We sell kitchen appliances through European retailers and need a two-slice pop-up toaster that also warms buns.
Our factory and its suppliers cover moulding, die casting, pressing and drawing, machining, tube and wire work, welding, painting, plating, electronics, rubber, glass, and standard electrical parts and fasteners.

1. Volume: 300,000 a year.
2. Size: at most 330 x 190 x 220 mm without the bun support. All controls are at one short end.
3. Mass: 1.6 kg or less, with cord and bun support.
4. Supply: 220 to 240 V, rated 1,300 to 1,550 W, CEE 7/7 plug, cord at least 0.8 m.
5. Bread: up to 125 mm long, 110 mm high and 12 to 25 mm thick, held upright and centred.
6. One downward push of at most 25 N starts it. That push must not tip it, even at the outermost point.
7. It raises two 80 g slices by itself, and a dry 30 g slice must not jump out. An 85 mm high piece can be lifted at least 10 mm clear of the slot.
8. The user can look at the bread without ending the cycle.
9. It must not stay down without power. When time is up, both supply conductors open by at least 2 mm, even if bread has jammed.
10. Six browning levels, with cancel, defrost and reheat.
11. 300 g of buns rest at least 25 mm above the top on a removable support, which can be lifted off by parts that stay cool.
12. Crumbs can be emptied without tools.
13. Life: 10,000 cycles on a dry kitchen worktop. It must meet IEC 60335-1 and 60335-2-9.

# The design

**Two slots, and the room beside them**

I start with the length, because the controls, the lift and the bread all compete for it. The lift and its knob take 97 mm outside the chamber's front wall, and the rear wiring and shell take 46 mm. One long slot for two 125 mm slices would therefore need at least 250 + 97 + 46 = 393 mm, against the 330 allowed. Two slots side by side fit. Each is 140 x 35 mm, and they sit 11 mm off centre, away from the controls.

Three mica heater cards stand beside and between the slots. The middle one heats both ways at 608 W and the outer ones give 407 W each, so each slice gets 407 + 304 = 711 W. Four single-sided cards would also work, but they add a card and its bar to a toaster that is already heavy. In series the three make 1,422 W at 230 V, or 37.2 ohms. A tap on one outer card gives 12 V for the timer, which saves a transformer.

Each slot has two wire grids, hinged at the bottom and drawn together by a light spring. Upright, they leave 29 mm. Leaning in, they close to about 10 mm near the top. Horns on the rising lift wedge them open, so bread always enters a wide gap.

**A latch that lets go when bread doesn't**

A mechanical catch with a release coil would stay down in a power cut. I use a holding magnet instead: it can only hold while the switch is closed and the mains is live. Each return spring is stretched by 120 mm at 0.031 N/mm, so the pair pulls 7.4 N. The magnet is rated at 25 N, or 3.4 times that. Hot and on 220 V I estimate 13 N, still 1.8 times.

If one piece carried bread, keeper and switch cams, a jammed slice would keep the heaters on, and lifting the lever for a look would end the cycle. So I split it. A latch slider carries the keeper and cams. The carriage, with bread and knob, only rests on a sprung spacer in the slider, so the user can raise it freely. If bread traps the carriage, the slider rises 8 mm alone and closes the buffer spring. At the end of that travel the return springs still pull 6.9 N and the buffer pushes back with 4.6 N. That leaves 2.3 N for the slider's weight and friction, so the rods must be greased. Rests in the chamber floor keep a wedged slice out of those 8 mm.

The knob's tip is far from any guide. If the carriage shared the slider's rod, its bearings could stand only 46 mm apart above the slider, with the tip 83.5 mm away. It would bind at a friction of 46 / (2 x 83.5) = 0.28, which dry plastic on steel can reach. On a second rod the bearings are 73 mm apart and the tip 66.5 mm away, which raises the limit to 0.55. Both rods are 5 mm stainless wire, headed at the top and pressed into the base.

The stroke is 56 mm, with another 16 mm by hand for small pieces. A silicone ring ends the travel.

Carriage and slider are 1.5 mm galvanised steel from progressive dies, and the cam plate is 2 mm. The switch leaves are 0.3 mm phosphor bronze on a glass-filled PBT block. The return springs see 8 x 3.7 x 6.55 / (3.14 x 0.45³) = about 680 MPa in their coils, which is modest for spring wire. Their hooks see about twice that in bending, so the life test has to confirm 10,000 cycles.

**Hot inside, pressed outside**

The chamber is sheet joined by folded tabs: a 0.8 mm front wall, which carries the lift, a 0.4 mm rear wall and 0.3 mm heat shields, all galvanised. The floor and the bars that hold the cards are stainless 430, because they touch cards that run at about 600 °C and zinc melts at 420 °C. Some 22 mm of air separates the shields from the side panels. It enters through vents in the base and leaves by the slots.

A one-piece shell would be a draw about 167 mm deep. I divide it into two flat sides, two bowed ends only 20 to 30 mm deep, and a top, all in 0.5 mm stainless 304. At this volume each suits its own press tool. The sides are stamped in a progressive die. The ends and top are drawn, and any holes are pierced afterwards, so they need generous radii and no undercuts. The price is a welded ring that must be masked before its sides are painted.

The base is one flame-retardant PP moulding with bosses, rod sockets, tray runners and forks for the leads. A steel pan would need most of those as added pieces, and earthing. Around it goes a chromed ABS band. The aluminium crumb tray slides out at the end away from the controls.

The bun rack is chromed steel wire: 2.5 mm for rim, loop and legs, 2 mm for the rest. All wires cross and touch, so they can be resistance welded. Nylon grips clip on the loop, starting 42 mm beyond the slots' ends.

I buy the cards, magnet, potentiometer, push switches, 140 °C thermal fuse, fasteners, bearings, and the 0.9 m cord with its moulded plug.

**Putting it together**

The cards stand in the floor under their bars. Then come the rear wall, shields, grids and front wall, and the tabs are folded. The lift goes in with its rods and springs. Cord, switch, magnet and potentiometer are fixed to the base before the chamber is lowered and screwed down. The shell is welded, painted and fitted with its top, buttons and board. It is plugged in, lowered onto the band and held by four M3 screws through the feet. Pads, knob, dial, tray and rack follow.

**Checking against the brief**

Volume: not shown yet. The processes suit it, but cycle times, mould cavities and assembly time have to be worked out for 300,000 a year. Size: met, at 296 x 169 x 195 mm over knob and band, with all controls at one end. Mass: missed. I estimate 1.87 kg with rack and cord. The flanged sides, second rod and thick cam plate account for part of it. A lighter toaster would also tip more easily, so I ask the buyer: may it weigh about 1.9 kg?

Supply: met. The cards take 1,301 W at 220 V and 1,548 W at 240 V, and the usual 5% tolerance on rated input covers their scatter. Cards for a round 1,450 W at 230 V would take 1,579 W at 240 V, 1.9% over the rating. The plug is met. So is the cord: its 0.9 m is ordered as sheathed length, of which about 0.04 m lies inside.

Bread: room and grip are met for slices 110 mm high. There is 29 mm for a 25 mm slice, and the grids close to about 10 mm at the top of a 110 mm one. Missed for thin, low ones: 12 mm slices lower than about 96 mm are not gripped. Centring is missed too: one spring pulls both grids equally hard, so an 18 mm slice can stand about 4 mm to one side. Each pair of grids must be linked to close equally and in parallel to under 12 mm, which adds parts, and that link has yet to be worked out.

Push: to be tested. I estimate 18 N on the knob. On dry rods plain nylon bearings would make it 28 N, so the carriage's are filled with PTFE. Greased, at a friction of about 0.1, they take 2 x 66.5 / 73 x 0.1 = 18% of the push and leave 14.7 N for the rest. Dry, I expect 0.2: they take 36%, and the push is 14.7 / 0.64 = 23 N. Stronger springs will add to that. Tipping is also to be tested. 25 N at the knob's tip acts 51.5 mm outside the pads, or 1.3 Nm. Without rack and cord the toaster weighs about 1.7 kg, and its weight lies some 12 mm toward the controls, 99 mm inside the pads' edge, which gives about 1.65 Nm. With the feet 10 mm further in it would be 1.5 against 1.5 Nm. They stand equally far out at both ends, so both sides are the same part.

Pop-up: missed. The springs pull 3.9 N at the top, and two 80 g slices with an estimated 172 g of moving parts weigh 3.3 N. There is no damper, so a light slice may reach the slot's mouth on slippery rods, and heavy ones may need help on rough ones. The return springs must be stronger, and a damper must slow the carriage's rise. Extra lift: met. The lifters reach 120 mm above the worktop, so an 85 mm piece stands 13 mm above the slot's rim.

Looking at the bread: met, as the knob lifts the slices by up to 72 mm while the slider stays latched. Release without power: not fully shown. The magnet loses its current, and the springs' 7.4 N face 3.3 N of weight with two 80 g slices. Friction and the magnetism left in the core must stay below the other 4.1 N, and both have to be measured. Opening in a jam: missed. I estimate a gap of 3.3 mm, or 2.7 mm at the ends of the tolerances, but at a friction of 0.3 no force is left to open it. The new springs must leave some even then, worked out together with push and magnet. A hand that holds the knob at the very bottom also keeps the switch closed, so carriage and slider need a coupling that frees the slider even then.

Browning and functions: the controls are there, with six marks over 270 degrees and three buttons, but the timer's circuit has yet to be designed and tested. Buns: the deck is 29.7 mm above the top's highest point, so the height is met. The load is met: even on the two deck wires alone, 300 g puts only about 81 MPa in them. At the loop's very end 3 N would act 38 mm outside the legs, and its 115 Nmm would tip the rack, whose own 84 g or so resist with about 66 Nmm. So a wire near each pair of legs stands 15 mm above the deck and keeps the buns between them. A single 100 g bun laid beyond it makes only 38 Nmm and doesn't tip the rack. Grip temperature is to be tested. Crumbs: met, as only a spring catch holds the tray and it pulls out by hand.

Life and the standards are to be tested, above all the temperatures at the thermal fuse and the base's bosses, and the jam release after the life test. The carriage is not earthed, so I keep it and its knob 6.25 mm from the potentiometer's live terminals at the bottom of the push. The knob is plain black ABS, because a fault inside could make chrome on it live, and so are the buttons, which press on switches at mains potential. Repair is a compromise: the chamber comes out whole, but its tabs must be straightened with pliers.

The model that follows doesn't have the stronger springs, the damper, the new coupling and the linked grids yet. Springs, damper and coupling concern safety and hold up its release. The grids are needed to fulfil your brief.

design.py (build123d, millimetres) builds the pieces and their assembly, and ends with product, the parts list, where each made piece names the folder of its shop programs. Its other words: bodies: what moves as one, the first standing still; joins: how the copies of a body hold; joints: a tree, each at 0 in the pose drawn; holds_by: the pair that keeps a setting, or hand, or load; loose: taken away before the rest moves; flexible: thin and springy; stops: copies that meet at the end of a range; followers: pushed along until they touch; springs: their two ends; cables: drawn only; order: each copy with the way it comes from, and how far; show: about six seconds of the product at work; comes_out: pulls right out; bends: pressed aside as the other moves; limbs: a latch, tab or flap that bends as part of its piece; carries: the load of its use; yearly: how many are made in a year; spec: the ratings, loads, sizes and flows of such a product; turn: leaves its place by turning. Part 1 of 3:

FILE: design.py
"""Two-slice pop-up toaster with a bun rack."""
from functools import cache
from math import cos, radians, sin, sqrt, tan

from build123d import *


X, Y, Z = Vector(1, 0, 0), Vector(0, 1, 0), Vector(0, 0, 1)
BOTH = (1, -1)
ENDS = {1: Rot(0, 0, 0), -1: Rot(0, 0, 180)}
UP = (Align.CENTER, Align.CENTER, Align.MIN)
CUT = Mode.SUBTRACT
WALL, DRAFT = 2, 1  # mouldings
PILOT, CLEAR, BOSS_D = 2.3, 3.2, 6.5  # for 2.9 thread-forming screws

# Shell
SKIN, HALF_W, END_R = 0.5, 83.4, 260
LEDGE_Z, SHOULDER_Z = 28, 176
REACH, LEAN, BOW = 132, 1.5, 8  # half length at the ledge, and its straight and bowed loss up to the shoulder
CORNER_LOW, CORNER_HIGH = 5, 13
SEAM = [(110.5, LEDGE_Z), (104, 104), (92.5, 178.3)]
UNDERLAP, TUCK = 3, 2.5  # the sides lie under the ends, and all four under the top
CROWN_R, CROWN_Z, SKIRT, EDGE_R = 1000, 192, 8, 5
FIELD_L, FIELD_W, FIELD_R, FIELD_H, FIELD_SLOPE = 212, 124, 16, 3, 25
SLOT_X, SLOT_Y, SLOT_L, SLOT_W, SLOT_R, SLOT_DIP, SLOT_SLOPE = -11, 27, 140, 35, 4, 3, 20
THROAT_Z, THROAT_R = 184, 1.5  # the slots' rims are drawn down
BRIM_Z, BRIM_L, BRIM_W, HEM_L, HEM_W = 184.5, 80, 10, 218, 8  # flanges along the sides' upper and lower edges
LUG_TURN, LUG_Y, LUG_W, LUG_FOOT = 2.6, 77.5, 12, 8  # the top's lugs stand so many degrees along the crown
EAR_W, EAR_L, U_NUT_T = 16, 6, 0.5

# Band, base and tray
FLOOR_Z, BAND_Z, LIP = 12, 30, 1.1
DECK_Z, RIM_Z, BASE_INSET = FLOOR_Z + WALL, LEDGE_Z - WALL, 1.2
FOOT_X, FOOT_Y, FOOT_D, PAD_D, PAD_H, PAD_OUT = 106, 72, 14, 10, 4, 1
WELL_Z = LEDGE_Z - U_NUT_T - WALL
FEET = [(i * FOOT_X, j * FOOT_Y) for i in BOTH for j in BOTH]
PIP_Y, PIP_D = -45, 7
GATE_Y, GATE_W, GATE_ROOM = HALF_W - BASE_INSET, 12, 1  # the base is gated at its rear edge
VENT_X, VENT_Y, RIB_W = 38, 73.5, 140
TRAY_T, TRAY_W, TRAY_Z, TRAY_TOP, TRAY_BACK, TRAY_FRONT = 0.5, 96, 16, 22.5, -115, 62
PEG_X, PEG_Y, PEG_D, ROOF_X, GRIP_RIB, SCALLOP_W, SCALLOP_H = -110.5, 25, 3, -107, 1.5, 40, 4.5
TRAY_SPRING_Y, TRAY_SPRING_RIVETS, TRAY_SPRING_KNEE, TRAY_SPRING_FREE = TRAY_W / 2 - TRAY_T / 2, (9, 16), 16, 7
DETENT_Z, RAMP_L = TRAY_TOP - WALL - 1.3, 7
CORD_D, CORD_Y, INLET_X, CLAMP_X, CLAMP_PITCH, CLAMP_Z = 6.2, -55, 112, 90, 14, 21
LEAD_D, FORK_Y, FORK_Z, FORK_TOP, FORK_SLIT = 1.9, 65, 17, 23.5, 1.7  # forks grip the leads
TAP_FORK = (100, -62.5)  # keeps the tap's lead down on the deck until it is past the front wall's foot
FORKS = [(x, s * FORK_Y, 0) for x in (-80, 0, 80) for s in BOTH] + [(88, -20, 90), (115, -32, 90), (*TAP_FORK, 0)]
GUARD_X, GUARD_Y, GUARD_T, GUARD_TOP, STEM_X, STEM_L, LOOM_Y, LOOM_Z = (87, 108), -41.5, 3, 112, 100, 10, -47, 95

# Heating chamber
FRONT_T, LINER, SHIELD_T = 0.8, 0.4, 0.3
HALF_L, WALL_W, SEAT_Z, LINER_TOP, WALL_TOP, FLANGE, BRACKET_W = 76.5, 126, 24, 183, 185, 20, 56
FRONT_X, REAR_X = SLOT_X + HALF_L, SLOT_X - HALF_L
MOUNT_OUT, MOUNT_Y, HOOD_L = 8, 57, 35
CRUMB_L, CRUMB_W, CRUMB_WEB = 42, 9, 2
GRATE_Z, GRATE_TAB_Y, BAR_Z, SHIELD_Y, SHIELD_TAB_Z, TAB_W, TAB_FOLD = 28, 36, 180, 60, (55, 156), 6, 3.5
SHIELD_Z = sum(SHIELD_TAB_Z) / 2
CARD_Y, CARD_T, CARD_TAB_X, CARD_TAB_W = (-52, 0, 52), 0.5, 45, 10
CARD_Z, CARD_H = (GRATE_Z + LINER + BAR_Z) / 2, BAR_Z - GRATE_Z - LINER
TERMINAL_X, TERMINAL_PITCH = -84, 12
CUT_OUT_X, CUT_OUT_PITCH, CUT_OUT_H, CUT_OUT_TAB, CUT_OUT_GAP = 13, 24, 10, 10, 11
GRID_OUT, GRID_LEAN, GRID_PITCH, GRID_D, GRID_BEND, GRID_LOW, GRID_HIGH = 17, 4.5, 30, 1.5, 5, -4, 138
GRID_KNEE, GRID_FLARE = 122, 13
PIVOT_Z, RAIL_UP, RAIL_D, RAIL_HEAD_D, RAIL_HEAD = 36, 98, 2, 3.4, 1
RAIL_IN, RAIL_Z = GRID_OUT - RAIL_UP * sin(radians(GRID_LEAN)), PIVOT_Z + RAIL_UP * cos(radians(GRID_LEAN))

# Lift, latch and switch
STROKE, EXTRA_LIFT, OVERTRAVEL = 56, 16, 8
RODS = (ROD_X, ROD_Y), (LIFT_X, LIFT_Y) = (79, 16), (96, 9)  # one guides the slider, the other the carriage
ROD_D, ROD_TIP, ROD_LEAD, ROD_HEAD_D, ROD_HEAD = 5, 16, 1, 7.5, 1.5
BEARING_D, SPRING_Y, HOOK_PITCH = 5.2, (ROD_Y - 22, ROD_Y + 22), 4.5
EYE_D, EYE_W, CLIP_LIP = 6.2, 11, 0.6  # the eyes take clip bearings 5 x 6.2
BUMPER_D, BUMPER_BORE, BUMPER_T = 11, 4.8, 3
SLIDER_T, SLIDER_Z, SLIDER_TOP, SLIDER_X, SADDLE_Z, TONGUE_W = 1.5, 29, 55, 89, 41, 14
SPACER_D, COLLAR, PUSH_Z = 8, 1.5, SLIDER_TOP + OVERTRAVEL
CARRIAGE_T, CARRIAGE_Z, CARRIAGE_TOP = 1.5, 34, WALL_TOP - FRONT_T - BUMPER_T - CLIP_LIP - STROKE - EXTRA_LIFT
ARM_Z, ARM_H, TIP_H, ARM_TIP, SOCKET, STEP_X, BARB_X, BARB = 61, 11, 7, 128, 16, 118, 101.5, 0.7
CAM_X, CAM_T, CAM_LOW, TENON_Z, TENON_W, HORN_Z, HORN_TIP = 69, 2, 39.5, (45.5, 56.5), 5, 90, 111
LIFTER_T, LIFTER_LOW, LIFTER_Z, LIFTER_ROOT, FINGER = 0.8, 38, 48, 60, 10
MAGNET_X, MAGNET_Y, MAGNET_TOP, MAGNET_PITCH, KEEPER_T = 98, -20, 43, 30, 2
KEEPER_PLAY, BUSH_D = 0.5, 4
SHELF_Z = MAGNET_TOP + KEEPER_T + KEEPER_PLAY
SWITCH_Y, POLE_PITCH, BLOCK_Z, BLOCK_PITCH, BLOCK_SCREW_X, BLOCK_STEP = 33, 14, 21, 36, 107, 12
BLOCK_RIB_L, BLOCK_RIB_T = 34, 1.5
POLE_Y, LEAF_Z = (SWITCH_Y - POLE_PITCH / 2, SWITCH_Y + POLE_PITCH / 2), BLOCK_Z + WALL
LEAF_X, LEAF_T, LEAF_W, LEAF_FOOT, LEAF_RIVET, TAG_EYE, KNEE_Z, CONTACT_Z = 105, 0.3, 6, 11, 5.5, 5, 53, 49
MOVING_FREE, FIXED_FREE = 13, 10  # both leaves are bent so many degrees toward the slider
RIVET_HOLE, SMALL_RIVET_HOLE = 3.1, 2.1
FIXED_X, FIXED_Z, ACTUATOR_RIVET_Z = LEAF_X + LEAF_T + 2.4, LEAF_Z + BLOCK_STEP, (38, 49)
LEAF_SEATS = [(LEAF_X, LEAF_Z, -1), (FIXED_X, FIXED_Z, 1)]  # where each kind of leaf stands, and the side of its foot
EARTH_X, EARTH_Y, TAG_T, NUT_H, END_TAB_AT, TOP_TAB_AT = 77, -33, 0.5, 2.4, (-62, 150), (92, -45)
SPACER_Z, GRID_SPRING_X = SLIDER_TOP - SLIDER_T - COLLAR, REAR_X - 4
RETURN_SPRING = dict(wire=0.45, outer=7, active_coils=48, free_length=34, fitted_length=WALL_TOP - FRONT_T - SLIDER_Z - SLIDER_T, ends="hooks")
BUFFER_SPRING = dict(wire=0.5, outer=7.2, active_coils=14, free_length=44, fitted_length=SPACER_Z - SLIDER_Z - SLIDER_T, ends="closed")
GRID_SPRING = dict(wire=0.2, outer=3, active_coils=34, free_length=12, fitted_length=2 * RAIL_IN - RAIL_D, ends="hooks")

# Screws into the base, and the plug
CHAMBER_SCREWS = [(x, s * MOUNT_Y) for x in (FRONT_X + MOUNT_OUT, REAR_X - MOUNT_OUT) for s in BOTH]
MAGNET_SCREWS = [(MAGNET_X, MAGNET_Y + s * MAGNET_PITCH / 2) for s in BOTH]
BLOCK_SCREWS = [(BLOCK_SCREW_X, SWITCH_Y + s * BLOCK_PITCH / 2) for s in BOTH]
CLAMP_SCREWS = [(CLAMP_X, CORD_Y + s * CLAMP_PITCH / 2) for s in BOTH]
PLUG_AT = (20, 150, 18)

# Controls
PADDLE_Z, PADDLE_L, PADDLE_W, PADDLE_T, KNOB_X, KEEL_L, KEEL_Z, KEEL_T = 71, 30, 32, 3.6, 132.5, 22.5, 59, 4.4
LEVER_SLOT, LEVER_SLOT_W = (KEEL_Z - OVERTRAVEL + 1, PADDLE_Z + STROKE + EXTRA_LIFT), 5.5
DIAL_Z, DIAL_D, DIAL_NECK, DIAL_FACE, DIAL_SWING, DIAL_MARKS = 21, 13, 10, 139, 270, 6
POT_X, POT_W, POT_BUSH, SHAFT_D, SHAFT_TEETH, SHAFT_TIP, SHAFT_GRIP = 113, 12, 5, 6, 18, 128, 5  # 6 mm knurled shaft, 15 long; the live terminals keep clear of the unearthed carriage
BUTTON_Y, BUTTON_Z, BUTTON_PITCH, BUTTON_D, SLEEVE_D, BEZEL_D, BEZEL_H = -40, 83, 25, 9, 12, 15.5, 2.2
BUTTONS = (-BUTTON_PITCH, 0, BUTTON_PITCH)
FLARE, LAMP_UP = 0.4, 7  # the light guide's sleeves are staked over the bezels, and a lamp lies above each
GUIDE_PILOT = 2.6  # wider than in the base, because PC cracks round a tight screw
GUIDE_BACK, BOARD_BACK, BOARD_W, BOARD_L, BOARD_T = 3.2, 11.2, 36, 80, 1.6
BOARD_SCREWS, TACT_H, PLUNGER_H, CLICK, BUTTON_PLAY = (-BUTTON_PITCH / 2, BUTTON_PITCH / 2), 3.5, 1.5, 0.3, 0.4

# Where the wires end
COIL_PINS = [Vector(MAGNET_X + 9, MAGNET_Y + y, 32) for y in (-2.5, 2.5)]
POT_PINS = [Vector(POT_X - 5, y, DIAL_Z + 9) for y in (-3, 0, 3)]
HEADER_U, HEADER_PITCH = 9.2 - BOARD_W / 2, 2.5  # JST XH side-entry headers, their mouths at the board's edge
SUPPLY_PADS, COIL_PADS, DIAL_PADS = ([(HEADER_U, v - k * HEADER_PITCH) for k in pins] for v, pins in ((-28.5, (0, 3)), (-19.5, (0, 1)), (-8, (0, 1, 2))))

# Bun rack
RACK_Z, WIRE, THIN_WIRE, RACK_BEND = 221.5, 2.5, 2, 4
RIM_L, RIM_W, LOOP_L, LOOP_W, DECK_Y = 85, 43, 119, 10, 27  # half sizes
LEG_X, LEG_Y, TIE_UP, HOOK_X, HOOK_Y, HOOK_DROP, HOOK_BEND = 80.5, 48, 2.5, 68, 42, 14, 3
FENCE_X, FENCE_Y, FENCE_H = 76, 38, 15  # raised wires keep the buns between the legs
GRIP_D, GRIP_W, GRIP_L, JAW_GAP = 9, 28, 30, WIRE - 0.08
CATCH_ROOT, CATCH_W, CATCH_UNDER, TOOTH = 13, 6, 0.85, 0.8


def reach(z):
    """Half the shell's length at a height."""
    u = (z - LEDGE_Z) / (SHOULDER_Z - LEDGE_Z)
    return REACH - LEAN * u - BOW * u * u


def crown_z(x, y, rise=0):
    """Height of the crown, or of a surface that lies by rise above it."""
    return CROWN_Z - CROWN_R + sqrt((CROWN_R + rise) ** 2 - x * x - y * y)


def end_point(y, z):
    return Vector(reach(z) - END_R + sqrt(END_R**2 - y * y), y, z)


def end_plane(y, z):
    """Touches the control end there, and looks outward."""
    across, upward = (end_point(y + a, z + b) - end_point(y - a, z - b) for a, b in ((1, 0), (0, 1)))
    return Plane(end_point(y, z), x_dir=across, z_dir=across.cross(upward))


PANEL = end_plane(BUTTON_Y, BUTTON_Z)
SKIRT_Z = SHOULDER_Z - 4  # where the skirt takes its outline


def sag(v):
    """How far the control end falls behind PANEL, v above or below the middle button."""
    return BOW * (v / (SHOULDER_Z - LEDGE_Z)) ** 2


def outline(inset, z=LEDGE_Z):
    """The shell in plan: straight sides, bowed ends, round corners."""
    tip, half, bow = reach(z) - inset, HALF_W - inset, END_R - inset
    x = tip - bow + sqrt(bow**2 - half**2)
    with BuildSketch() as plan:
        with BuildLine():
            for s in BOTH:
                ThreePointArc((s * x, -s * half), (s * tip, 0), (s * x, s * half))
                Line((s * x, s * half), (-s * x, s * half))
        make_face()
        fillet(plan.vertices(), CORNER_LOW + (CORNER_HIGH - CORNER_LOW) * (z - LEDGE_Z) / (SHOULDER_Z - LEDGE_Z) - inset)
    return plan.sketch


def bent(plane, points, t, width, radius=None):
    """A strip of sheet along a centre line, half its width to each side of the plane."""
    points = [Vector(p) for p in points]
    normals = [Z.cross(b - a).normalized() for a, b in zip(points, points[1:])]
    mitres = [(a + b) * (t / 2 / (1 + a.dot(b))) for a, b in zip(normals[:1] + normals, normals + normals[-1:])]
    with BuildPart() as strip:
        with BuildSketch(plane) as section:
            Polygon(*[p + m for p, m in zip(points, mitres)], *[p - m for p, m in zip(points, mitres)][::-1], align=None)
            for corner, a, b, mitre in zip(points[1:], normals, normals[1:], mitres[1:]):
                inward = mitre if a.cross(b).Z > 0 else -mitre
                fillet(section.vertices().sort_by_distance(corner + inward)[0], radius or t)
                fillet(section.vertices().sort_by_distance(corner - inward)[0], (radius or t) + t)
        extrude(amount=width / 2, both=True)
    return strip.part


def wire(points, d, radius=0):
    """Round wire along a centre line with round corners."""
    with BuildPart() as rod:
        with BuildLine() as path:
            FilletPolyline(*points, radius=radius) if radius else Line(*points)
        with BuildSketch(Plane(points[0], z_dir=Vector(points[1]) - Vector(points[0]))):
            Circle(d / 2)
        sweep(path=path.wire())
    return rod.part


def turned(*points):
    """A round piece about z, from its half section."""
    with BuildPart() as piece:
        with BuildSketch(Plane.XZ):
            Polygon(*points, align=None)
        revolve()
    return piece.part


# ---------------------------------------------------------------- shell
@cache
def hull(inset):
    """The solid that the end panels wrap."""
    with BuildPart() as body:
        for z in (20, 64, 108, 152, 196):
            with BuildSketch(Plane.XY.offset(z)):
                add(outline(inset, z))
        loft()
    return body.part


def dome(rise):
    """All that lies under the crown, raised by rise."""
    with BuildPart() as ball:
        with Locations((0, 0, CROWN_Z - CROWN_R)):
            Sphere(CROWN_R + rise, rotation=(0, 90, 0))
    return ball.part


def along_crown(s):
    """Carries what is drawn under the middle of the crown to the lug on that side."""
    return Pos(0, 0, CROWN_Z - CROWN_R) * Rot(0, s * LUG_TURN, 0) * Pos(0, 0, CROWN_R - CROWN_Z)


def creases(part, rise, half_w):
    """The edges that lie on the crown raised by rise, within half_w of the middle."""
    return [e for e in part.edges() if all(abs(p.Z - crown_z(p.X, p.Y, rise)) < 0.01 and abs(p.Y) < half_w for p in (e @ 0, e @ 0.5, e @ 1))]


@cache
def top_form(inset):
    """The solid that the top wraps: crown, raised field, and a trough and a throat for each slot."""
    with BuildPart() as field:
        grow = 6 * tan(radians(FIELD_SLOPE)) - inset / cos(radians(FIELD_SLOPE))
        with BuildSketch(Plane.XY.offset(CROWN_Z - 10)):
            RectangleRounded(FIELD_L + 2 * grow, FIELD_W + 2 * grow, FIELD_R + grow)
        extrude(amount=15, taper=FIELD_SLOPE)
        add(dome(FIELD_H - inset), mode=Mode.INTERSECT)
    with BuildPart() as troughs:
        grow = 5.5 + inset / cos(radians(SLOT_SLOPE))
        with BuildSketch(Plane.XY.offset(CROWN_Z - 6)):
            with Locations((SLOT_X, SLOT_Y), (SLOT_X, -SLOT_Y)):
                RectangleRounded(SLOT_L + 2 * grow - 8, SLOT_W + 2 * grow - 8, grow)
        extrude(amount=11, taper=-SLOT_SLOPE)
        add(dome(FIELD_H - SLOT_DIP - inset), mode=CUT)
    with BuildPart() as throats:
        with BuildSketch(Plane.XY.offset(THROAT_Z - inset)):
            with Locations((SLOT_X, SLOT_Y), (SLOT_X, -SLOT_Y)):
                RectangleRounded(SLOT_L + 2 * inset, SLOT_W + 2 * inset, SLOT_R + inset)
        extrude(amount=20)
    with BuildPart() as form:
        with BuildSketch(Plane.XY.offset(SHOULDER_Z - 10)):
            add(outline(inset - SKIN - 0.05, SKIRT_Z))
        extrude(amount=40)
        add(dome(-inset), mode=Mode.INTERSECT)
        fillet(creases(form, -inset, 2 * HALF_W), EDGE_R - inset)
        add(field.part)
        add(troughs.part, mode=CUT)
        fillet(creases(form, FIELD_H - inset, HALF_W), 2 - inset)
        fillet(creases(form, -inset, FIELD_W / 2 + 6), 1.5 + inset)
        add(throats.part, mode=CUT)
        rims = [e for e in creases(form, FIELD_H - SLOT_DIP - inset, FIELD_W / 2) if abs((e @ 0.5).X - SLOT_X) < SLOT_L / 2 + 1 and abs(abs((e @ 0.5).Y) - SLOT_Y) < SLOT_W / 2 + 1]
        fillet(rims, THROAT_R - inset)
    return form.part


def make_top():
    with BuildPart() as top:
        add(top_form(0))
        add(top_form(SKIN), mode=CUT)
        side, end = HALF_W + SKIN, reach(SKIRT_Z)  # the skirt's edge is one arch along the sides, another across the ends
        for plane, half, low, high in ((Plane.XZ, REACH, crown_z(REACH, side, -SKIRT), crown_z(0, side, -SKIRT)),
                                       (Plane.YZ, side + 1, crown_z(end_point(side, SKIRT_Z).X, side, -SKIRT), crown_z(end, 0, -SKIRT))):
            with BuildSketch(plane):
                with BuildLine():
                    ThreePointArc((-half, low), (0, high), (half, low))
                    Polyline((half, low), (half, 0), (-half, 0), (-half, low))
                make_face()
            extrude(amount=REACH, both=True, mode=CUT)
        with BuildSketch(Plane.XY.offset(SHOULDER_Z)):
            with Locations((SLOT_X, SLOT_Y), (SLOT_X, -SLOT_Y)):
                RectangleRounded(SLOT_L, SLOT_W, SLOT_R)
        extrude(amount=30, mode=CUT)
    return top.part


def make_top_lug(folded=True):
    """Its foot is welded under the top, its shoulders stand on a side's brim, and its tab goes straight down through it"""
    foot = [(y, crown_z(0, y, -1.5 * SKIN)) for y in (LUG_Y - LUG_FOOT, LUG_Y)]
    with BuildPart() as lug:
        add(bent(Plane.YZ, [*foot, (LUG_Y, BRIM_Z)], SKIN, LUG_W))
        with Locations(Plane((0, LUG_Y, BRIM_Z), x_dir=-Z, z_dir=-X)):
            add(tab(SKIN, folded, SKIN))
    return lug.part

def make_side_panel():
    """Its face looks along +y."""
    face = HALF_W - SKIN
    edge = [(x + UNDERLAP, z) for x, z in SEAM[:2]] + [(SEAM[2][0] + UNDERLAP, crown_z(SEAM[2][0] + UNDERLAP, face, TUCK - SKIRT))]
    with BuildPart() as panel:
        with BuildSketch(Plane.XZ.offset(-face)):
            with BuildLine():
                ThreePointArc(*edge)
                mirror(about=Plane.YZ)
                ThreePointArc(edge[2], (0, crown_z(0, face, TUCK - SKIRT)), (-edge[2][0], edge[2][1]))
                Line(edge[0], (-edge[0][0], LEDGE_Z))
            make_face()
            with Locations((0, LEDGE_Z)):
                Rectangle(HEM_L + 2, 3, mode=CUT)
        extrude(amount=SKIN)
        mid, low, high = face - SKIN / 2, LEDGE_Z + SKIN / 2, BRIM_Z - SKIN / 2
        add(bent(Plane.YZ, [(mid, LEDGE_Z + 3), (mid, low), (face - HEM_W, low)], SKIN, HEM_L))
        with BuildSketch(Plane.XY.offset(LEDGE_Z)), Locations((FOOT_X, FOOT_Y), (-FOOT_X, FOOT_Y)):  # ears for the U-nuts
            RectangleRounded(EAR_W, 2 * EAR_L, 1)
        extrude(amount=SKIN)
        with Locations((FOOT_X, FOOT_Y, LEDGE_Z), (-FOOT_X, FOOT_Y, LEDGE_Z)):
            Hole(2, 1)
        with Locations(*[along_crown(s) for s in BOTH]):  # brims, slotted for the top's lugs
            add(bent(Plane.YZ, [(mid, high - 4), (mid, high), (face - BRIM_W, high)], SKIN, BRIM_L))
            with Locations((0, LUG_Y, high)):
                Box(TAB_W + 1, 1, 2, mode=CUT)
    return panel.part


def make_plain_end():
    """It wraps the +x end of the hull."""
    with BuildPart() as end:
        add(hull(0))
        add(hull(SKIN), mode=CUT)
        with BuildSketch(Plane.XZ):
            with BuildLine():
                foot = (SEAM[0][0], LEDGE_Z + 0.1)
                ThreePointArc(foot, *SEAM[1:])
                Polyline(SEAM[2], (REACH + 5, SEAM[2][1]), (REACH + 5, foot[1]), foot)
            make_face()
        extrude(amount=HALF_W + 5, both=True, mode=Mode.INTERSECT)
    return end.part


def make_control_end():
    with BuildPart() as end:
        add(make_plain_end())
        with BuildSketch(Plane.YZ):
            SlotCenterPoint((0, sum(LEVER_SLOT) / 2), (0, LEVER_SLOT[0]), LEVER_SLOT_W)
        extrude(amount=REACH + 5, mode=CUT)
        with BuildSketch(PANEL):
            with Locations(*[(0, v) for v in BUTTONS]):
                Circle(SLEEVE_D / 2 + 0.1)
        extrude(amount=3, both=True, mode=CUT)
    return end.part

def dial_marks():
    """A tick for each browning level, from lightest to darkest."""
    with BuildSketch(Plane.YZ.offset(REACH + LIP - 0.4)) as marks:
        with Locations((0, DIAL_Z)), PolarLocations(DIAL_D / 2 + 0.7, DIAL_MARKS, 90 - DIAL_SWING / 2, DIAL_SWING, endpoint=True):
            Rectangle(2, 1)
    return marks.sketch


def make_band():
    with BuildPart() as band:
        for z, draft in ((FLOOR_Z, 0.6), (BAND_Z, 0)):
            with BuildSketch(Plane.XY.offset(LEDGE_Z)):
                add(outline(-LIP))
            extrude(amount=z - LEDGE_Z, taper=draft)
        chamfer(band.faces().sort_by(Axis.Z)[-1].edges(), 0.4)
        with BuildSketch(Plane.XY.offset(FLOOR_Z)):
            add(outline(WALL - LIP - 0.15))
        extrude(amount=RIM_Z - FLOOR_Z, taper=0.6, mode=CUT)
        for inset, z in ((3, RIM_Z), (-0.1, LEDGE_Z)):  # the ledge, and the lip round the panels
            with BuildSketch(Plane.XY.offset(z)):
                add(outline(inset))
            extrude(amount=WALL, mode=CUT)
        with BuildSketch(Plane.XY.offset(LEDGE_Z)):  # each end stands in a groove between the lip and a rib
            add(outline(0.9))
            add(outline(2.5), mode=CUT)
            Rectangle(3 * REACH, RIB_W, mode=Mode.INTERSECT)
        extrude(amount=2.5, taper=8)
        with BuildSketch(Plane.XY.offset(FLOOR_Z)):  # mouth of the crumb tray
            with Locations((-REACH, 0)):
                Rectangle(30, TRAY_W + 2)
        extrude(amount=TRAY_TOP + 0.5 - FLOOR_Z, taper=DRAFT, mode=CUT)
        with BuildSketch(Plane.XY.offset(FLOOR_Z)), Locations((0, GATE_Y)):  # a pocket takes the vestige of the base's gate
            SlotOverall(GATE_W + 4, 2 * GATE_ROOM)
        extrude(amount=WALL + 1, taper=DRAFT, mode=CUT)
        with BuildSketch(Plane.YZ.offset(REACH - 2)):
            with Locations((0, DIAL_Z)):
                Circle(DIAL_NECK / 2 + 0.3)
        extrude(amount=5, mode=CUT)
        extrude(dial_marks(), 1, mode=CUT)
        spot = end_point(PIP_Y, LEDGE_Z)
        with Locations(Plane((spot.X + LIP - 0.3, PIP_Y, DIAL_Z), z_dir=(spot.X - REACH + END_R, PIP_Y, 0))):
            Cone(PIP_D / 2, PIP_D / 2 - 1.2, 1.1, align=UP)
    return band.part


def base_bosses():
    """Place and height of each screw boss."""
    return [(x, y, SEAT_Z) for x, y in CHAMBER_SCREWS + MAGNET_SCREWS] + [(x, y, BLOCK_Z) for x, y in BLOCK_SCREWS] + [(x, y, CLAMP_Z) for x, y in CLAMP_SCREWS]


def make_base():
    with BuildPart() as base:
        with BuildSketch(Plane.XY.offset(FLOOR_Z)):
            add(outline(BASE_INSET - 0.2))
        extrude(amount=RIM_Z - FLOOR_Z, taper=0.6)
        with BuildSketch(Plane.XY.offset(RIM_Z)):
            add(outline(BASE_INSET + 1.6))
        extrude(amount=DECK_Z - RIM_Z, taper=0.6, mode=CUT)
        with BuildSketch(Plane.XY.offset(RIM_Z)):  # the rim opens for tray and dial
            with Locations((-REACH, 0)):
                Rectangle(30, TRAY_W + 4)
            with Locations((REACH, 0)):
                Rectangle(12, DIAL_NECK + 2)
        extrude(amount=DECK_Z - RIM_Z, taper=DRAFT, mode=CUT)
        with BuildSketch(Plane.XY.offset(DECK_Z)):  # guides of the tray, flared at the mouth
            side = TRAY_W / 2 + 0.65
            Polygon((TRAY_FRONT + 1, side), (TRAY_FRONT + 1, side + 1.5), (TRAY_BACK, side + 1.5), (TRAY_BACK - RAMP_L, side + 3), (TRAY_BACK - RAMP_L, side + 1.5), (TRAY_BACK, side), align=None)
            mirror(about=Plane.XZ)
        extrude(amount=TRAY_Z + 3 - DECK_Z, taper=DRAFT)
        with BuildSketch(*[Plane.XZ.offset(s * (TRAY_W / 2 - 8)) for s in BOTH]):  # its runners start with a ramp
            Polygon((TRAY_BACK - 2, DECK_Z), (TRAY_FRONT + 0.5, DECK_Z), (TRAY_FRONT + 0.5, TRAY_Z), (TRAY_BACK - 2 + RAMP_L, TRAY_Z), align=None)
        extrude(amount=0.75, both=True)
        with BuildSketch(Plane.XY.offset(DECK_Z)):  # the tray's stop
            with Locations((TRAY_FRONT + 0.75, 0)):
                Rectangle(1.5, TRAY_W + 5)
        extrude(amount=TRAY_TOP - DECK_Z, taper=DRAFT)
        with BuildSketch(Plane.XY.offset(DECK_Z)):  # bracket of the potentiometer
            with Locations((POT_X + WALL / 2, 0)):
                Rectangle(WALL, POT_W + 4)
            with Locations((POT_X, 0)), GridLocations(0, POT_W + 2.2, 1, 2):  # cheeks brace it and keep the body from turning
                Rectangle(7, 1.8, align=(Align.MAX, Align.CENTER))
        extrude(amount=LEDGE_Z - DECK_Z, taper=0.5)
        with BuildSketch(Plane.YZ.offset(POT_X - 1)):
            with Locations((0, DIAL_Z)):
                Circle(3.6)
                Polygon((-3.6, 0), (3.6, 0), (3.8, 8), (-3.8, 8), align=None)
        extrude(amount=WALL + 2, mode=CUT)
        with BuildSketch(Plane.XY.offset(DECK_Z)), Locations((LEAF_X - LEAF_FOOT, SWITCH_Y)):  # a rib to the rim props the switch against the cams' thrust
            Rectangle(BLOCK_RIB_L, BLOCK_RIB_T, align=(Align.MIN, Align.CENTER))
        extrude(amount=BLOCK_Z - DECK_Z, taper=DRAFT)
        with BuildSketch(Plane.XY.offset(DECK_Z)):  # ridges kink the cord round the clamp's tooth
            with Locations((CLAMP_X, CORD_Y)), GridLocations(7, 0, 2, 1):
                Rectangle(1.2, CORD_D + 1)
        extrude(amount=1, taper=DRAFT)
        with BuildSketch(Plane.XY.offset(DECK_Z)), Locations(*[Location((x, y, 0), turn) for x, y, turn in FORKS]):
            Rectangle(1.6, 7)
        extrude(amount=FORK_TOP - DECK_Z, taper=DRAFT)
        with BuildSketch(Plane.XY.offset(DECK_Z)):  # a guard keeps the board's leads out of the lift, and a slit in its stem grips them
            with Locations((sum(GUARD_X) / 2, GUARD_Y)):
                Rectangle(GUARD_X[1] - GUARD_X[0], GUARD_T)
            with Locations((STEM_X, GUARD_Y)):
                Rectangle(GUARD_T, STEM_L, align=(Align.CENTER, Align.MAX))
        extrude(amount=GUARD_TOP - DECK_Z, taper=0.55)
        for x, y, turn, low, top in [(*fork, FORK_Z, FORK_TOP) for fork in FORKS] + [(STEM_X, LOOM_Y, 0, LOOM_Z, GUARD_TOP)]:
            with BuildSketch(Plane.XY.offset(top)), Locations(Location((x, y, 0), turn)):
                Rectangle(GUARD_T + 1, FORK_SLIT + 0.1)
            extrude(amount=low - top, taper=0.55, mode=CUT)
        with Locations(*[(x, y, DECK_Z) for x, y in RODS]):  # sockets that grip the rods
            Cone(ROD_D / 2 + WALL + 0.2, ROD_D / 2 + WALL, SEAT_Z - 0.5 - DECK_Z, align=UP)
            Cylinder(ROD_D / 2 - 0.045, SEAT_Z - DECK_Z, align=UP, mode=CUT)
        for x, y, top in base_bosses():
            with Locations((x, y, DECK_Z - 1)):
                Cone(BOSS_D / 2 + 0.2, BOSS_D / 2, top - DECK_Z + 1, align=UP)
                Cone(PILOT / 2 - 0.1, PILOT / 2, top - DECK_Z + 1, align=UP, mode=CUT)
        with Locations(*FEET):
            add(turned((0, PAD_OUT), (FOOT_D / 2 - 0.2, PAD_OUT), (FOOT_D / 2, FLOOR_Z), (FOOT_D / 2 - 0.8, FLOOR_Z), (FOOT_D / 2 - 1, LEDGE_Z - U_NUT_T), (0, LEDGE_Z - U_NUT_T)))
            add(foot_bore(), mode=CUT)
        with BuildSketch(Plane.XY.offset(FLOOR_Z)):  # vents and cord inlet
            with GridLocations(2 * VENT_X, 2 * VENT_Y, 2, 2), GridLocations(7, 0, 9, 1):
                SlotOverall(12, 3, rotation=90)
            with Locations((INLET_X, CORD_Y)):
                SlotOverall(20, CORD_D + 1.8)
        extrude(amount=WALL, mode=CUT)
        for edge, width in ((8 - REACH, TRAY_W + 2), (TRAY_BACK - GRIP_RIB, SCALLOP_W)):  # the tray's sill and room for a finger, both bevelled
            with BuildSketch(Plane.XZ):
                Polygon((-REACH, FLOOR_Z), (edge, FLOOR_Z), (edge, FLOOR_Z + 0.6), (edge + 4, DECK_Z), (-REACH, DECK_Z), align=None)
            extrude(amount=width / 2, both=True, mode=CUT)
    return base.part


def foot_bore():
    """Seat of the pad, well of the screw and its hole."""
    return turned((0, 0), (PAD_D / 2, 0), (PAD_D / 2, PAD_H), (4.4, PAD_H), (4.1, WELL_Z), (CLEAR / 2, WELL_Z), (CLEAR / 2, LEDGE_Z), (0, LEDGE_Z))


def make_pad():
    with BuildPart() as pad:
        Cylinder(PAD_D / 2 + 0.25, PAD_H, align=UP)
    return pad.part


def make_cord_clamp():
    with BuildPart() as clamp:
        with BuildSketch():
            SlotOverall(CLAMP_PITCH + 7, 7, rotation=90)
            with GridLocations(0, CLAMP_PITCH, 1, 2):
                Circle(CLEAR / 2, mode=CUT)
        extrude(amount=WALL)
        with BuildSketch():  # a tooth that bites into the sheath
            Rectangle(1.5, CORD_D + 1)
        extrude(amount=DECK_Z + CORD_D - 0.8 - CLAMP_Z)
    return clamp.part


def make_crumb_tray():
    half, low = TRAY_W / 2 - TRAY_T / 2, TRAY_Z + TRAY_T / 2
    with BuildPart() as tray:
        length = TRAY_FRONT - TRAY_BACK - 2
        add(bent(Plane.YZ.offset(TRAY_BACK + length / 2), [(-half, TRAY_TOP - WALL), (-half, low), (half, low), (half, TRAY_TOP - WALL)], TRAY_T, length))
        add(bent(Plane.XZ, [(TRAY_FRONT - 3, low), (TRAY_FRONT - TRAY_T / 2, low), (TRAY_FRONT - TRAY_T / 2, TRAY_TOP - WALL)], TRAY_T, TRAY_W - 5))
        with Locations((PEG_X, PEG_Y, TRAY_Z), (PEG_X, -PEG_Y, TRAY_Z)):
            Hole(PEG_D / 2 + 0.1, 1)
        with BuildSketch(Plane.XZ.offset(-half)), Locations((REAR_X + TRAY_SPRING_KNEE, DETENT_Z + 0.3)):  # the spring clicks into this notch
            Polygon((-0.7, 0), (0.7, 0), (2.7, 2), (-2.7, 2), align=None)
        extrude(amount=TRAY_T, both=True, mode=CUT)
    return tray.part


def make_tray_grip(staked=True):
    under = TRAY_TOP - WALL
    with BuildPart() as grip:
        for z, draft in ((FLOOR_Z, 0.6), (TRAY_TOP, 0)):
            with BuildSketch(Plane.XY.offset(under)):
                add(outline(0.1 - LIP))
                with Locations((ROOF_X, 0)):
                    Rectangle(30, TRAY_W + 0.4, align=(Align.MAX, Align.CENTER), mode=Mode.INTERSECT)
            extrude(amount=z - under, taper=draft)
        with BuildSketch(Plane.XY.offset(FLOOR_Z)):
            add(outline(WALL - LIP))
        extrude(amount=under - FLOOR_Z, taper=0.6, mode=CUT)
        with BuildSketch(Plane.YZ.offset(-REACH)), Locations((0, FLOOR_Z)):  # a fingertip passes under the face and hooks behind it
            RectangleRounded(SCALLOP_W, 2 * SCALLOP_H, SCALLOP_H - 0.5)
        extrude(amount=4, both=True, mode=CUT)
        with BuildSketch(Plane.XY.offset(under)), Locations((TRAY_BACK, 0)):  # a rib closes the tray's end
            Rectangle(GRIP_RIB, TRAY_W, align=(Align.MAX, Align.CENTER))
        extrude(amount=TRAY_Z - 0.8 - under, taper=DRAFT)
        seat = TRAY_Z + TRAY_T
        tip = [(PEG_D / 2, TRAY_Z), (2.5, TRAY_Z), (2.3, TRAY_Z - 0.8), (0, TRAY_Z - 0.8)] if staked else [(PEG_D / 2, TRAY_Z - 2), (0, TRAY_Z - 2)]
        with Locations((PEG_X, PEG_Y), (PEG_X, -PEG_Y)):
            add(turned((0, under), (2.2, under), (2.1, seat), (PEG_D / 2, seat), *tip))
    return grip.part


def make_tray_spring():
    """It presses into the notch of the tray's rim, which holds the tray and earths it; x = 0 lies at the rear wall"""
    high, flank = SEAT_Z - LEAF_T / 2, 2.8
    vee = [(TRAY_SPRING_KNEE + k * flank, DETENT_Z + abs(k) * flank) for k in (-1, 0, 1)]
    with BuildPart() as spring:
        add(bent(Plane.XZ, [(-FLANGE, high), (-5, high), *vee], LEAF_T, 8, 3 * LEAF_T))
        with Locations(*[(-x, 0, SEAT_Z) for x in TRAY_SPRING_RIVETS]):
            Hole(RIVET_HOLE / 2, 1)
    return spring.part


# ---------------------------------------------------------------- heating chamber
def tab(wall_t, folded, t=LINER):
    """A tab that leaves a liner along +x through an end wall, and is folded to -y."""
    out = wall_t + t / 2
    with BuildPart() as piece:
        if folded:
            add(bent(Plane.XY, [(-1, 0), (out, 0), (out, -TAB_FOLD)], t, TAB_W, 0.3))
        else:
            with Locations((-1, 0)):
                Box(1 + wall_t + TAB_FOLD, t, TAB_W, align=(Align.MIN, Align.CENTER, Align.CENTER))
    return piece.part


def end_wall(t):
    """Its inner face lies at x = 0, its foot points along +x."""
    low, high = LIFTER_LOW - OVERTRAVEL - 0.5, LIFTER_ROOT + STROKE + EXTRA_LIFT + 0.5
    with BuildPart() as wall:
        add(bent(Plane.XZ, [(FLANGE, SEAT_Z + t / 2), (t / 2, SEAT_Z + t / 2), (t / 2, LINER_TOP)], t, WALL_W))
        with BuildSketch(Plane.YZ):
            for s in BOTH:
                with Locations(*[(s * SHIELD_Y, z) for z in SHIELD_TAB_Z]):
                    Rectangle(1, TAB_W + 0.2)
                with Locations((s * GRATE_TAB_Y, GRATE_Z + LINER / 2)):
                    Rectangle(TAB_W + 0.2, 1)
                with Locations((s * SLOT_Y, 0)):
                    SlotCenterPoint((0, (low + high) / 2), (0, low), LIFTER_T + 0.8)
                    with GridLocations(2 * GRID_OUT, 0, 2, 1), Locations((0, PIVOT_Z)):
                        Circle(RAIL_D / 2 + 0.1)
                    for k in BOTH:
                        with Locations((k * (RAIL_IN - RAIL_D / 2), RAIL_Z + 0.15)):
                            RectangleRounded(GRID_OUT - RAIL_IN + RAIL_D + 0.5, RAIL_HEAD_D + 0.4, 0.5, align=(Align.MIN if k > 0 else Align.MAX, Align.CENTER))
            with Locations(*[(y, BAR_Z + LINER / 2) for y in CARD_Y]):
                Rectangle(TAB_W + 0.2, 1)
        extrude(amount=t, mode=CUT)
        with Locations((MOUNT_OUT, MOUNT_Y, SEAT_Z), (MOUNT_OUT, -MOUNT_Y, SEAT_Z)):
            Hole(CLEAR / 2, 1)
    return wall.part


def make_front_wall():
    with BuildPart() as wall:
        add(end_wall(FRONT_T))
        mid, high, out = FRONT_T / 2, WALL_TOP - FRONT_T / 2, LIFT_X + 6 - FRONT_X
        add(bent(Plane.XZ.offset(-ROD_Y), [(mid, LINER_TOP - 1), (mid, high), (out, high)], FRONT_T, BRACKET_W))
        with BuildSketch(Plane.XY.offset(SEAT_Z)), Locations((out, LIFT_Y)):  # the foot reaches out to the carriage's rod
            RectangleRounded(FLANGE, 14, 2, align=(Align.MAX, Align.CENTER))
        extrude(amount=FRONT_T)
        with BuildSketch(Plane.YZ):
            with Locations((SLOT_Y, LIFTER_Z), (-SLOT_Y, LIFTER_Z)):  # lets the lifters' fingers in
                RectangleRounded(2 * FINGER + 1, 4, 0.5)
            with Locations((0, SLIDER_Z + SLIDER_T + STROKE)):  # guides the slider and ends its stroke
                Rectangle(TONGUE_W + 0.3, STROKE + SLIDER_T + 1, align=(Align.CENTER, Align.MAX))
        extrude(amount=FRONT_T, mode=CUT)
        with Locations(*[(x - FRONT_X, y) for x, y in RODS]):
            Hole(ROD_D / 2 + 0.05, WALL_TOP)
        with Locations(*[(ROD_X - FRONT_X, y, WALL_TOP) for y in SPRING_Y]), GridLocations(HOOK_PITCH, 0, 2, 1):
            Hole(1, 1)
        with Locations((EARTH_X - FRONT_X, EARTH_Y, SEAT_Z)):
            Hole(CLEAR / 2, 1)
    return wall.part


def make_rear_wall():
    with BuildPart() as wall:
        add(end_wall(LINER))
        with BuildSketch(Plane.YZ):  # the cards' terminals come out here
            with Locations(*[(y, CARD_Z) for y in CARD_Y]):
                RectangleRounded(7, 3 * TERMINAL_PITCH + 1, 1)
        extrude(amount=LINER, mode=CUT)
        with BuildSketch(Plane.XY.offset(SEAT_Z)), Locations((HOOD_L, 0)):  # the foot roofs the tray's mouth against fingers
            RectangleRounded(FLANGE, TRAY_W + 4, 2, align=(Align.MAX, Align.CENTER))
        extrude(amount=LINER)
        with Locations(*[(x, -TRAY_SPRING_Y, SEAT_Z) for x in TRAY_SPRING_RIVETS], *[(CUT_OUT_X, s * CUT_OUT_PITCH / 2, SEAT_Z) for s in BOTH]):
            Hole(RIVET_HOLE / 2, 1)
    return wall.part


def card_slots(ys):
    with BuildSketch() as slots:
        with Locations(*[(s * CARD_TAB_X, y) for s in BOTH for y in ys]):
            Rectangle(CARD_TAB_W + 0.2, CARD_T + 0.2)
    return slots.sketch


def make_chamber_floor(folded=True):
    with BuildPart() as floor:
        with BuildSketch():
            RectangleRounded(2 * HALF_L, 2 * SHIELD_Y - 2, 1)
            add(card_slots(CARD_Y), mode=CUT)
            with GridLocations(0, 2 * SLOT_Y, 1, 2), GridLocations(CRUMB_L + 2 * CRUMB_WEB, CRUMB_W + CRUMB_WEB, 3, 4):  # crumbs pass, a finger doesn't
                RectangleRounded(CRUMB_L, CRUMB_W, 0.5, mode=CUT)
        extrude(amount=LINER)
        root, mid = CRUMB_L / 2, LINER / 2  # rests keep a wedged slice out of the overtravel, so that the switch can still open
        rest = bent(Plane.XZ.offset((CRUMB_W + CRUMB_WEB) / 2), [(root + 1, mid), (root - 2, mid), (root - 2, LIFTER_Z - 0.5 - GRATE_Z)], LINER, CRUMB_W - 2)
        with GridLocations(0, 2 * SLOT_Y, 1, 2), Locations(*ENDS.values()):
            add(rest)
        for s, wall_t in zip(BOTH, (FRONT_T, LINER)):
            with Locations(ENDS[s]), Locations((HALF_L, GRATE_TAB_Y, LINER / 2), (HALF_L, -GRATE_TAB_Y, LINER / 2)):
                add(tab(wall_t, folded), rotation=(-90, 0, 0))
    return floor.part

def make_heat_shield(folded=True):
    """Its flanges point outward, along +y; z = 0 is its middle."""
    half = LINER_TOP - SHIELD_Z
    with BuildPart() as shield:
        add(bent(Plane.YZ, [(4, -half), (0, -half), (0, half), (4, half)], SHIELD_T, 2 * HALF_L))
        for s, wall_t in zip(BOTH, (FRONT_T, LINER)):
            with Locations(*[(s * HALF_L, 0, z - SHIELD_Z) for z in SHIELD_TAB_Z]):
                add(tab(wall_t, folded, SHIELD_T), rotation=(0, 90 - 90 * s, 0))
    return shield.part


def make_card_bar(folded=True):
    with BuildPart() as bar:
        add(bent(Plane.YZ, [(-6, -4), (-6, LINER / 2), (6, LINER / 2), (6, -4)], LINER, 2 * HALF_L))
        for s, wall_t in zip(BOTH, (FRONT_T, LINER)):
            with Locations(ENDS[s]), Locations((HALF_L, 0, LINER / 2)):
                add(tab(wall_t, folded), rotation=(90, 0, 0))
        extrude(card_slots([0]), LINER, mode=CUT)
    return bar.part


def heater_card(faces, terminals):
    """Ribbon wound on mica under three mica strips, with its terminals on a tongue."""
    with BuildPart() as card:
        with BuildSketch(Plane.XZ):
            Rectangle(2 * HALF_L - 6, CARD_H)
            with GridLocations(2 * CARD_TAB_X, 0, 2, 1):
                Rectangle(CARD_TAB_W, CARD_H + 6)
            with Locations((TERMINAL_X + 4, 0)):
                Rectangle(16, 3 * TERMINAL_PITCH)
        extrude(amount=CARD_T / 2, both=True)
        for s in faces:
            with Locations((0, s * (CARD_T / 2 + 0.15), -5)):
                with Locations(*[(0, 0, 10 * k) for k in range(-5, 7)]):
                    Box(SLOT_L - 4, 0.3, 1.2)
                with Locations(*[(CARD_TAB_X * k, s * 0.15, 5) for k in (-1, 0, 1)]):
                    Box(6, 0.6, 120)
        with Locations(*[(TERMINAL_X, 0, k * TERMINAL_PITCH) for k in terminals]):
            Cylinder(2, 2, rotation=(90, 0, 0))
    return card.part


def make_outer_card():
    return heater_card([-1], (-1, 0, 1))


def make_middle_card():
    return heater_card(BOTH, BOTH)


def grid_path():
    """Six uprights in one wire, their tops flared along +y to lead the bread in; the pivot lies on the x axis."""
    upright = [(0, GRID_LOW), (0, GRID_KNEE), ((GRID_HIGH - GRID_KNEE) * tan(radians(GRID_FLARE)), GRID_HIGH)]
    return [((k - 2.5) * GRID_PITCH, y, z) for k in range(6) for y, z in upright[:: BOTH[k % 2]]]


def make_grid_wire():
    return wire(grid_path(), GRID_D, GRID_BEND)


PIVOT_PATH = [(-HALF_L - 2, 0, 0), (HALF_L + 2, 0, 0)]
RAIL_PATH = [(-HALF_L - 7.5, 0, 0), (HALF_L + 6, 0, 0)]


def make_grid_pivot():
    return wire(PIVOT_PATH, RAIL_D)


def make_grid_rail():
    """The cam plate bears on one end; a head keeps the spring on the other."""
    with BuildPart() as rail:
        add(wire(RAIL_PATH, RAIL_D))
        with BuildSketch(Plane.YZ.offset(RAIL_PATH[0][0])):
            Circle(RAIL_HEAD_D / 2)
        extrude(amount=RAIL_HEAD)
    return rail.part

# ---------------------------------------------------------------- lift, latch and switch
def make_guide_rod():
    """It hangs from the front wall's bracket by its head, and is greased on assembly."""
    r, head, tip = ROD_D / 2, ROD_HEAD_D / 2, ROD_TIP - WALL_TOP
    return turned((0, tip), (r - ROD_LEAD, tip), (r, tip + ROD_LEAD), (r, 0), (head, 0), (head, ROD_HEAD), (0, ROD_HEAD))


def make_bumper():
    """It catches the carriage at the end of a pop."""
    with BuildPart() as bumper:
        with BuildSketch():
            Circle(BUMPER_D / 2)
            Circle(BUMPER_BORE / 2, mode=CUT)
        extrude(amount=BUMPER_T)
    return bumper.part


ARM_END = [(ARM_TIP - SOCKET, ARM_Z), (ARM_TIP, ARM_Z), (ARM_TIP, ARM_Z + TIP_H), (STEP_X, ARM_Z + TIP_H), (STEP_X, ARM_Z + ARM_H), (ARM_TIP - SOCKET, ARM_Z + ARM_H)]


def make_carriage(staked=True):
    """A tall column runs on its own rod. Its tail straddles the slider, bears on the spacer, and carries the cam plate between the lifters."""
    t, back, saddle = CARRIAGE_T, CAM_X + CAM_T, SADDLE_Z + OVERTRAVEL + 1
    low, high, push = CARRIAGE_Z + t / 2, CARRIAGE_TOP - t / 2, PUSH_Z + t / 2
    inner, outer = LIFT_X - EYE_W / 2, LIFT_X + EYE_W / 2
    with BuildPart() as carriage:
        with BuildSketch(Plane.XZ):
            Polygon((back, CAM_LOW), (ROD_X + 5, CAM_LOW), (ROD_X + 7, saddle), (inner, saddle), (inner, CARRIAGE_Z + 4), (outer, CARRIAGE_Z + 4), (outer - 4, saddle), (outer - 4, ARM_Z),
                    *ARM_END, (outer, ARM_Z + 25), (outer, CARRIAGE_TOP - 4), (inner, CARRIAGE_TOP - 4), (ROD_X + 8, PUSH_Z + 8), (ROD_X + 8, PUSH_Z - 3), (back, PUSH_Z - 3), align=None)
            with Locations((BARB_X, ARM_Z)):
                Polygon((0, 0), (0, -BARB), (1, -BARB), (3, 0), align=None)
            with Locations(*[(back, z) for z in TENON_Z]):
                Rectangle(CAM_T + (0 if staked else 1), TENON_W, align=(Align.MAX, Align.CENTER))
        extrude(amount=t / 2, both=True)
        for z, root in ((low, CARRIAGE_Z + 4), (high, CARRIAGE_TOP - 4)):
            add(bent(Plane.YZ.offset(LIFT_X), [(0, root), (0, z), (LIFT_Y + 6, z)], t, EYE_W))
        add(bent(Plane.YZ.offset(ROD_X), [(0, push - 5), (0, push), (ROD_Y + 6, push)], t, 12))
        with Locations((LIFT_X, LIFT_Y)):
            Hole(EYE_D / 2, WALL_TOP)
        with Locations((ROD_X, ROD_Y)):
            Hole(ROD_D / 2 + 0.5, WALL_TOP)
        if staked:
            with Locations(*[(CAM_X - 0.25, 0, z) for z in TENON_Z]):
                Box(0.5, 2 * t, TENON_W)
    return carriage.part


def make_cam_plate():
    """Two horns wedge the grids open as it rises."""
    half, notch = GRID_OUT - RAIL_D / 2, RAIL_Z - STROKE - EXTRA_LIFT - RAIL_D
    with BuildPart() as plate:
        with BuildSketch(Plane.YZ.offset(CAM_X)):
            Polygon((0, CAM_LOW), (SLOT_Y + half, CAM_LOW), (SLOT_Y + half, HORN_Z), (SLOT_Y + 5, HORN_TIP), (SLOT_Y - 5, HORN_TIP), (SLOT_Y - half, HORN_Z),
                    (SLOT_Y - half, notch), (7, notch), (5, PUSH_Z), (0, PUSH_Z), align=None)
            mirror(about=Plane.YZ)
            with Locations(*[(0, z) for z in TENON_Z]):
                Rectangle(CAM_T, TENON_W + 0.1, mode=CUT)
        extrude(amount=CAM_T)
    return plate.part


def make_lifter():
    """Its tall root takes two spot welds, one above the other."""
    t, top, root = LIFTER_T, LIFTER_Z - 2, FRONT_X - 3
    with BuildPart() as lifter:
        add(bent(Plane.XY.offset((LIFTER_LOW + LIFTER_ROOT) / 2), [(root, 0), (CAM_X - t / 2, 0), (CAM_X - t / 2, 11)], t, LIFTER_ROOT - LIFTER_LOW))
        with BuildSketch(Plane.XZ):
            Polygon((REAR_X - 3, LIFTER_LOW), (root, LIFTER_LOW), (root, top), (REAR_X - 3, top), align=None)
        extrude(amount=t / 2, both=True)
        for k in range(10):
            x, side = SLOT_X + (k - 4.5) * GRID_PITCH / 2, BOTH[k % 2]
            add(bent(Plane.YZ.offset(x), [(0, top - 1), (0, LIFTER_Z - t / 2), (side * FINGER, LIFTER_Z - t / 2)], t, 8))
    return lifter.part


def make_latch_slider():
    t = SLIDER_T
    mid, low, high, shelf = SLIDER_X - t / 2, SLIDER_Z + t / 2, SLIDER_TOP - t / 2, SHELF_Z + t / 2
    with BuildPart() as slider:
        with BuildSketch(Plane.YZ.offset(SLIDER_X - t)):
            Polygon((MAGNET_Y - 11, SLIDER_Z + 3), (SWITCH_Y + 9, SLIDER_Z + 3), (SWITCH_Y + 9, SLIDER_TOP - 1), (ROD_Y + 12, SLIDER_TOP - 1), (ROD_Y + 12, SLIDER_TOP - 4),
                    (ROD_Y - 12, SLIDER_TOP - 4), (ROD_Y - 12, SADDLE_Z), (MAGNET_Y - 11, SADDLE_Z), align=None)
            with Locations(*[(SWITCH_Y, z) for z in ACTUATOR_RIVET_Z]):
                Circle(RIVET_HOLE / 2, mode=CUT)
        extrude(amount=t)
        add(bent(Plane.XZ.offset(-ROD_Y), [(ROD_X - 7, low), (mid, low), (mid, low + 4)], t, SPRING_Y[1] - SPRING_Y[0] + 8))
        add(bent(Plane.XZ.offset(-ROD_Y), [(ROD_X - 7, high), (mid, high), (mid, high - 5)], t, 20))
        add(bent(Plane.XZ.offset(-MAGNET_Y), [(MAGNET_X + 5, shelf), (mid, shelf), (mid, SADDLE_Z - 1)], t, 20))
        with Locations((FRONT_X - 1, 0, SLIDER_Z)):
            Box(ROD_X - FRONT_X - 5, TONGUE_W, t, align=(Align.MIN, Align.CENTER, Align.MIN))
        with Locations((ROD_X, ROD_Y, SLIDER_Z)):
            Hole(BEARING_D / 2, t)
        with Locations((ROD_X, ROD_Y, SLIDER_TOP)):
            Hole(SPACER_D / 2 + 0.1, t)
        with Locations((MAGNET_X, MAGNET_Y, SHELF_Z)):
            Hole(RIVET_HOLE / 2, t)
        with Locations(*[(ROD_X, y, SLIDER_Z) for y in SPRING_Y]), GridLocations(HOOK_PITCH, 0, 2, 1):
            Hole(1, t)
    return slider.part


def make_spacer():
    bore, r, top = BEARING_D / 2 + 0.05, SPACER_D / 2, COLLAR + SLIDER_T + OVERTRAVEL
    return turned((bore, 0), (r + 1.2, 0), (r + 1.2, COLLAR), (r, COLLAR), (r - 0.1, top), (bore + 0.1, top))


def make_keeper():
    """It hangs loose on a riveted bush, so that it lies flat on the poles."""
    with BuildPart() as keeper:
        with BuildSketch():
            RectangleRounded(15, 20, 1)
            Circle(BUSH_D / 2 + 0.2, mode=CUT)
        extrude(amount=KEEPER_T)
    return keeper.part


def make_actuator():
    """Two cams on a plate; z points away from the slider, y upward from the knee of the leaves."""
    nose, low, high = LEAF_X - LEAF_T / 2 - SLIDER_X, SLIDER_Z + 3.5 - KNEE_Z, 4
    with BuildPart() as actuator:
        with BuildSketch():
            with Locations((0, (low + high) / 2)):
                RectangleRounded(POLE_PITCH + 5, high - low, 1)
            with Locations(*[(0, z - KNEE_Z) for z in ACTUATOR_RIVET_Z]):
                Circle(RIVET_HOLE / 2, mode=CUT)
        extrude(amount=WALL)
        with BuildSketch(Plane.XY.offset(WALL)):
            with GridLocations(POLE_PITCH, 0, 2, 1), Locations((0, high - 0.5)):
                Rectangle(2.4, high + nose - WALL, align=(Align.CENTER, Align.MAX))
        extrude(amount=nose - WALL, taper=DRAFT)
        with BuildSketch(Plane.YZ):  # a ramp of 45 degrees, eased to 30 where the contacts press
            Polygon((-0.5, nose), (-3, nose - 1.5), (WALL - nose - 1.5, WALL), (low, WALL), (low, nose), align=None)
        extrude(amount=POLE_PITCH, both=True, mode=CUT)
    return actuator.part
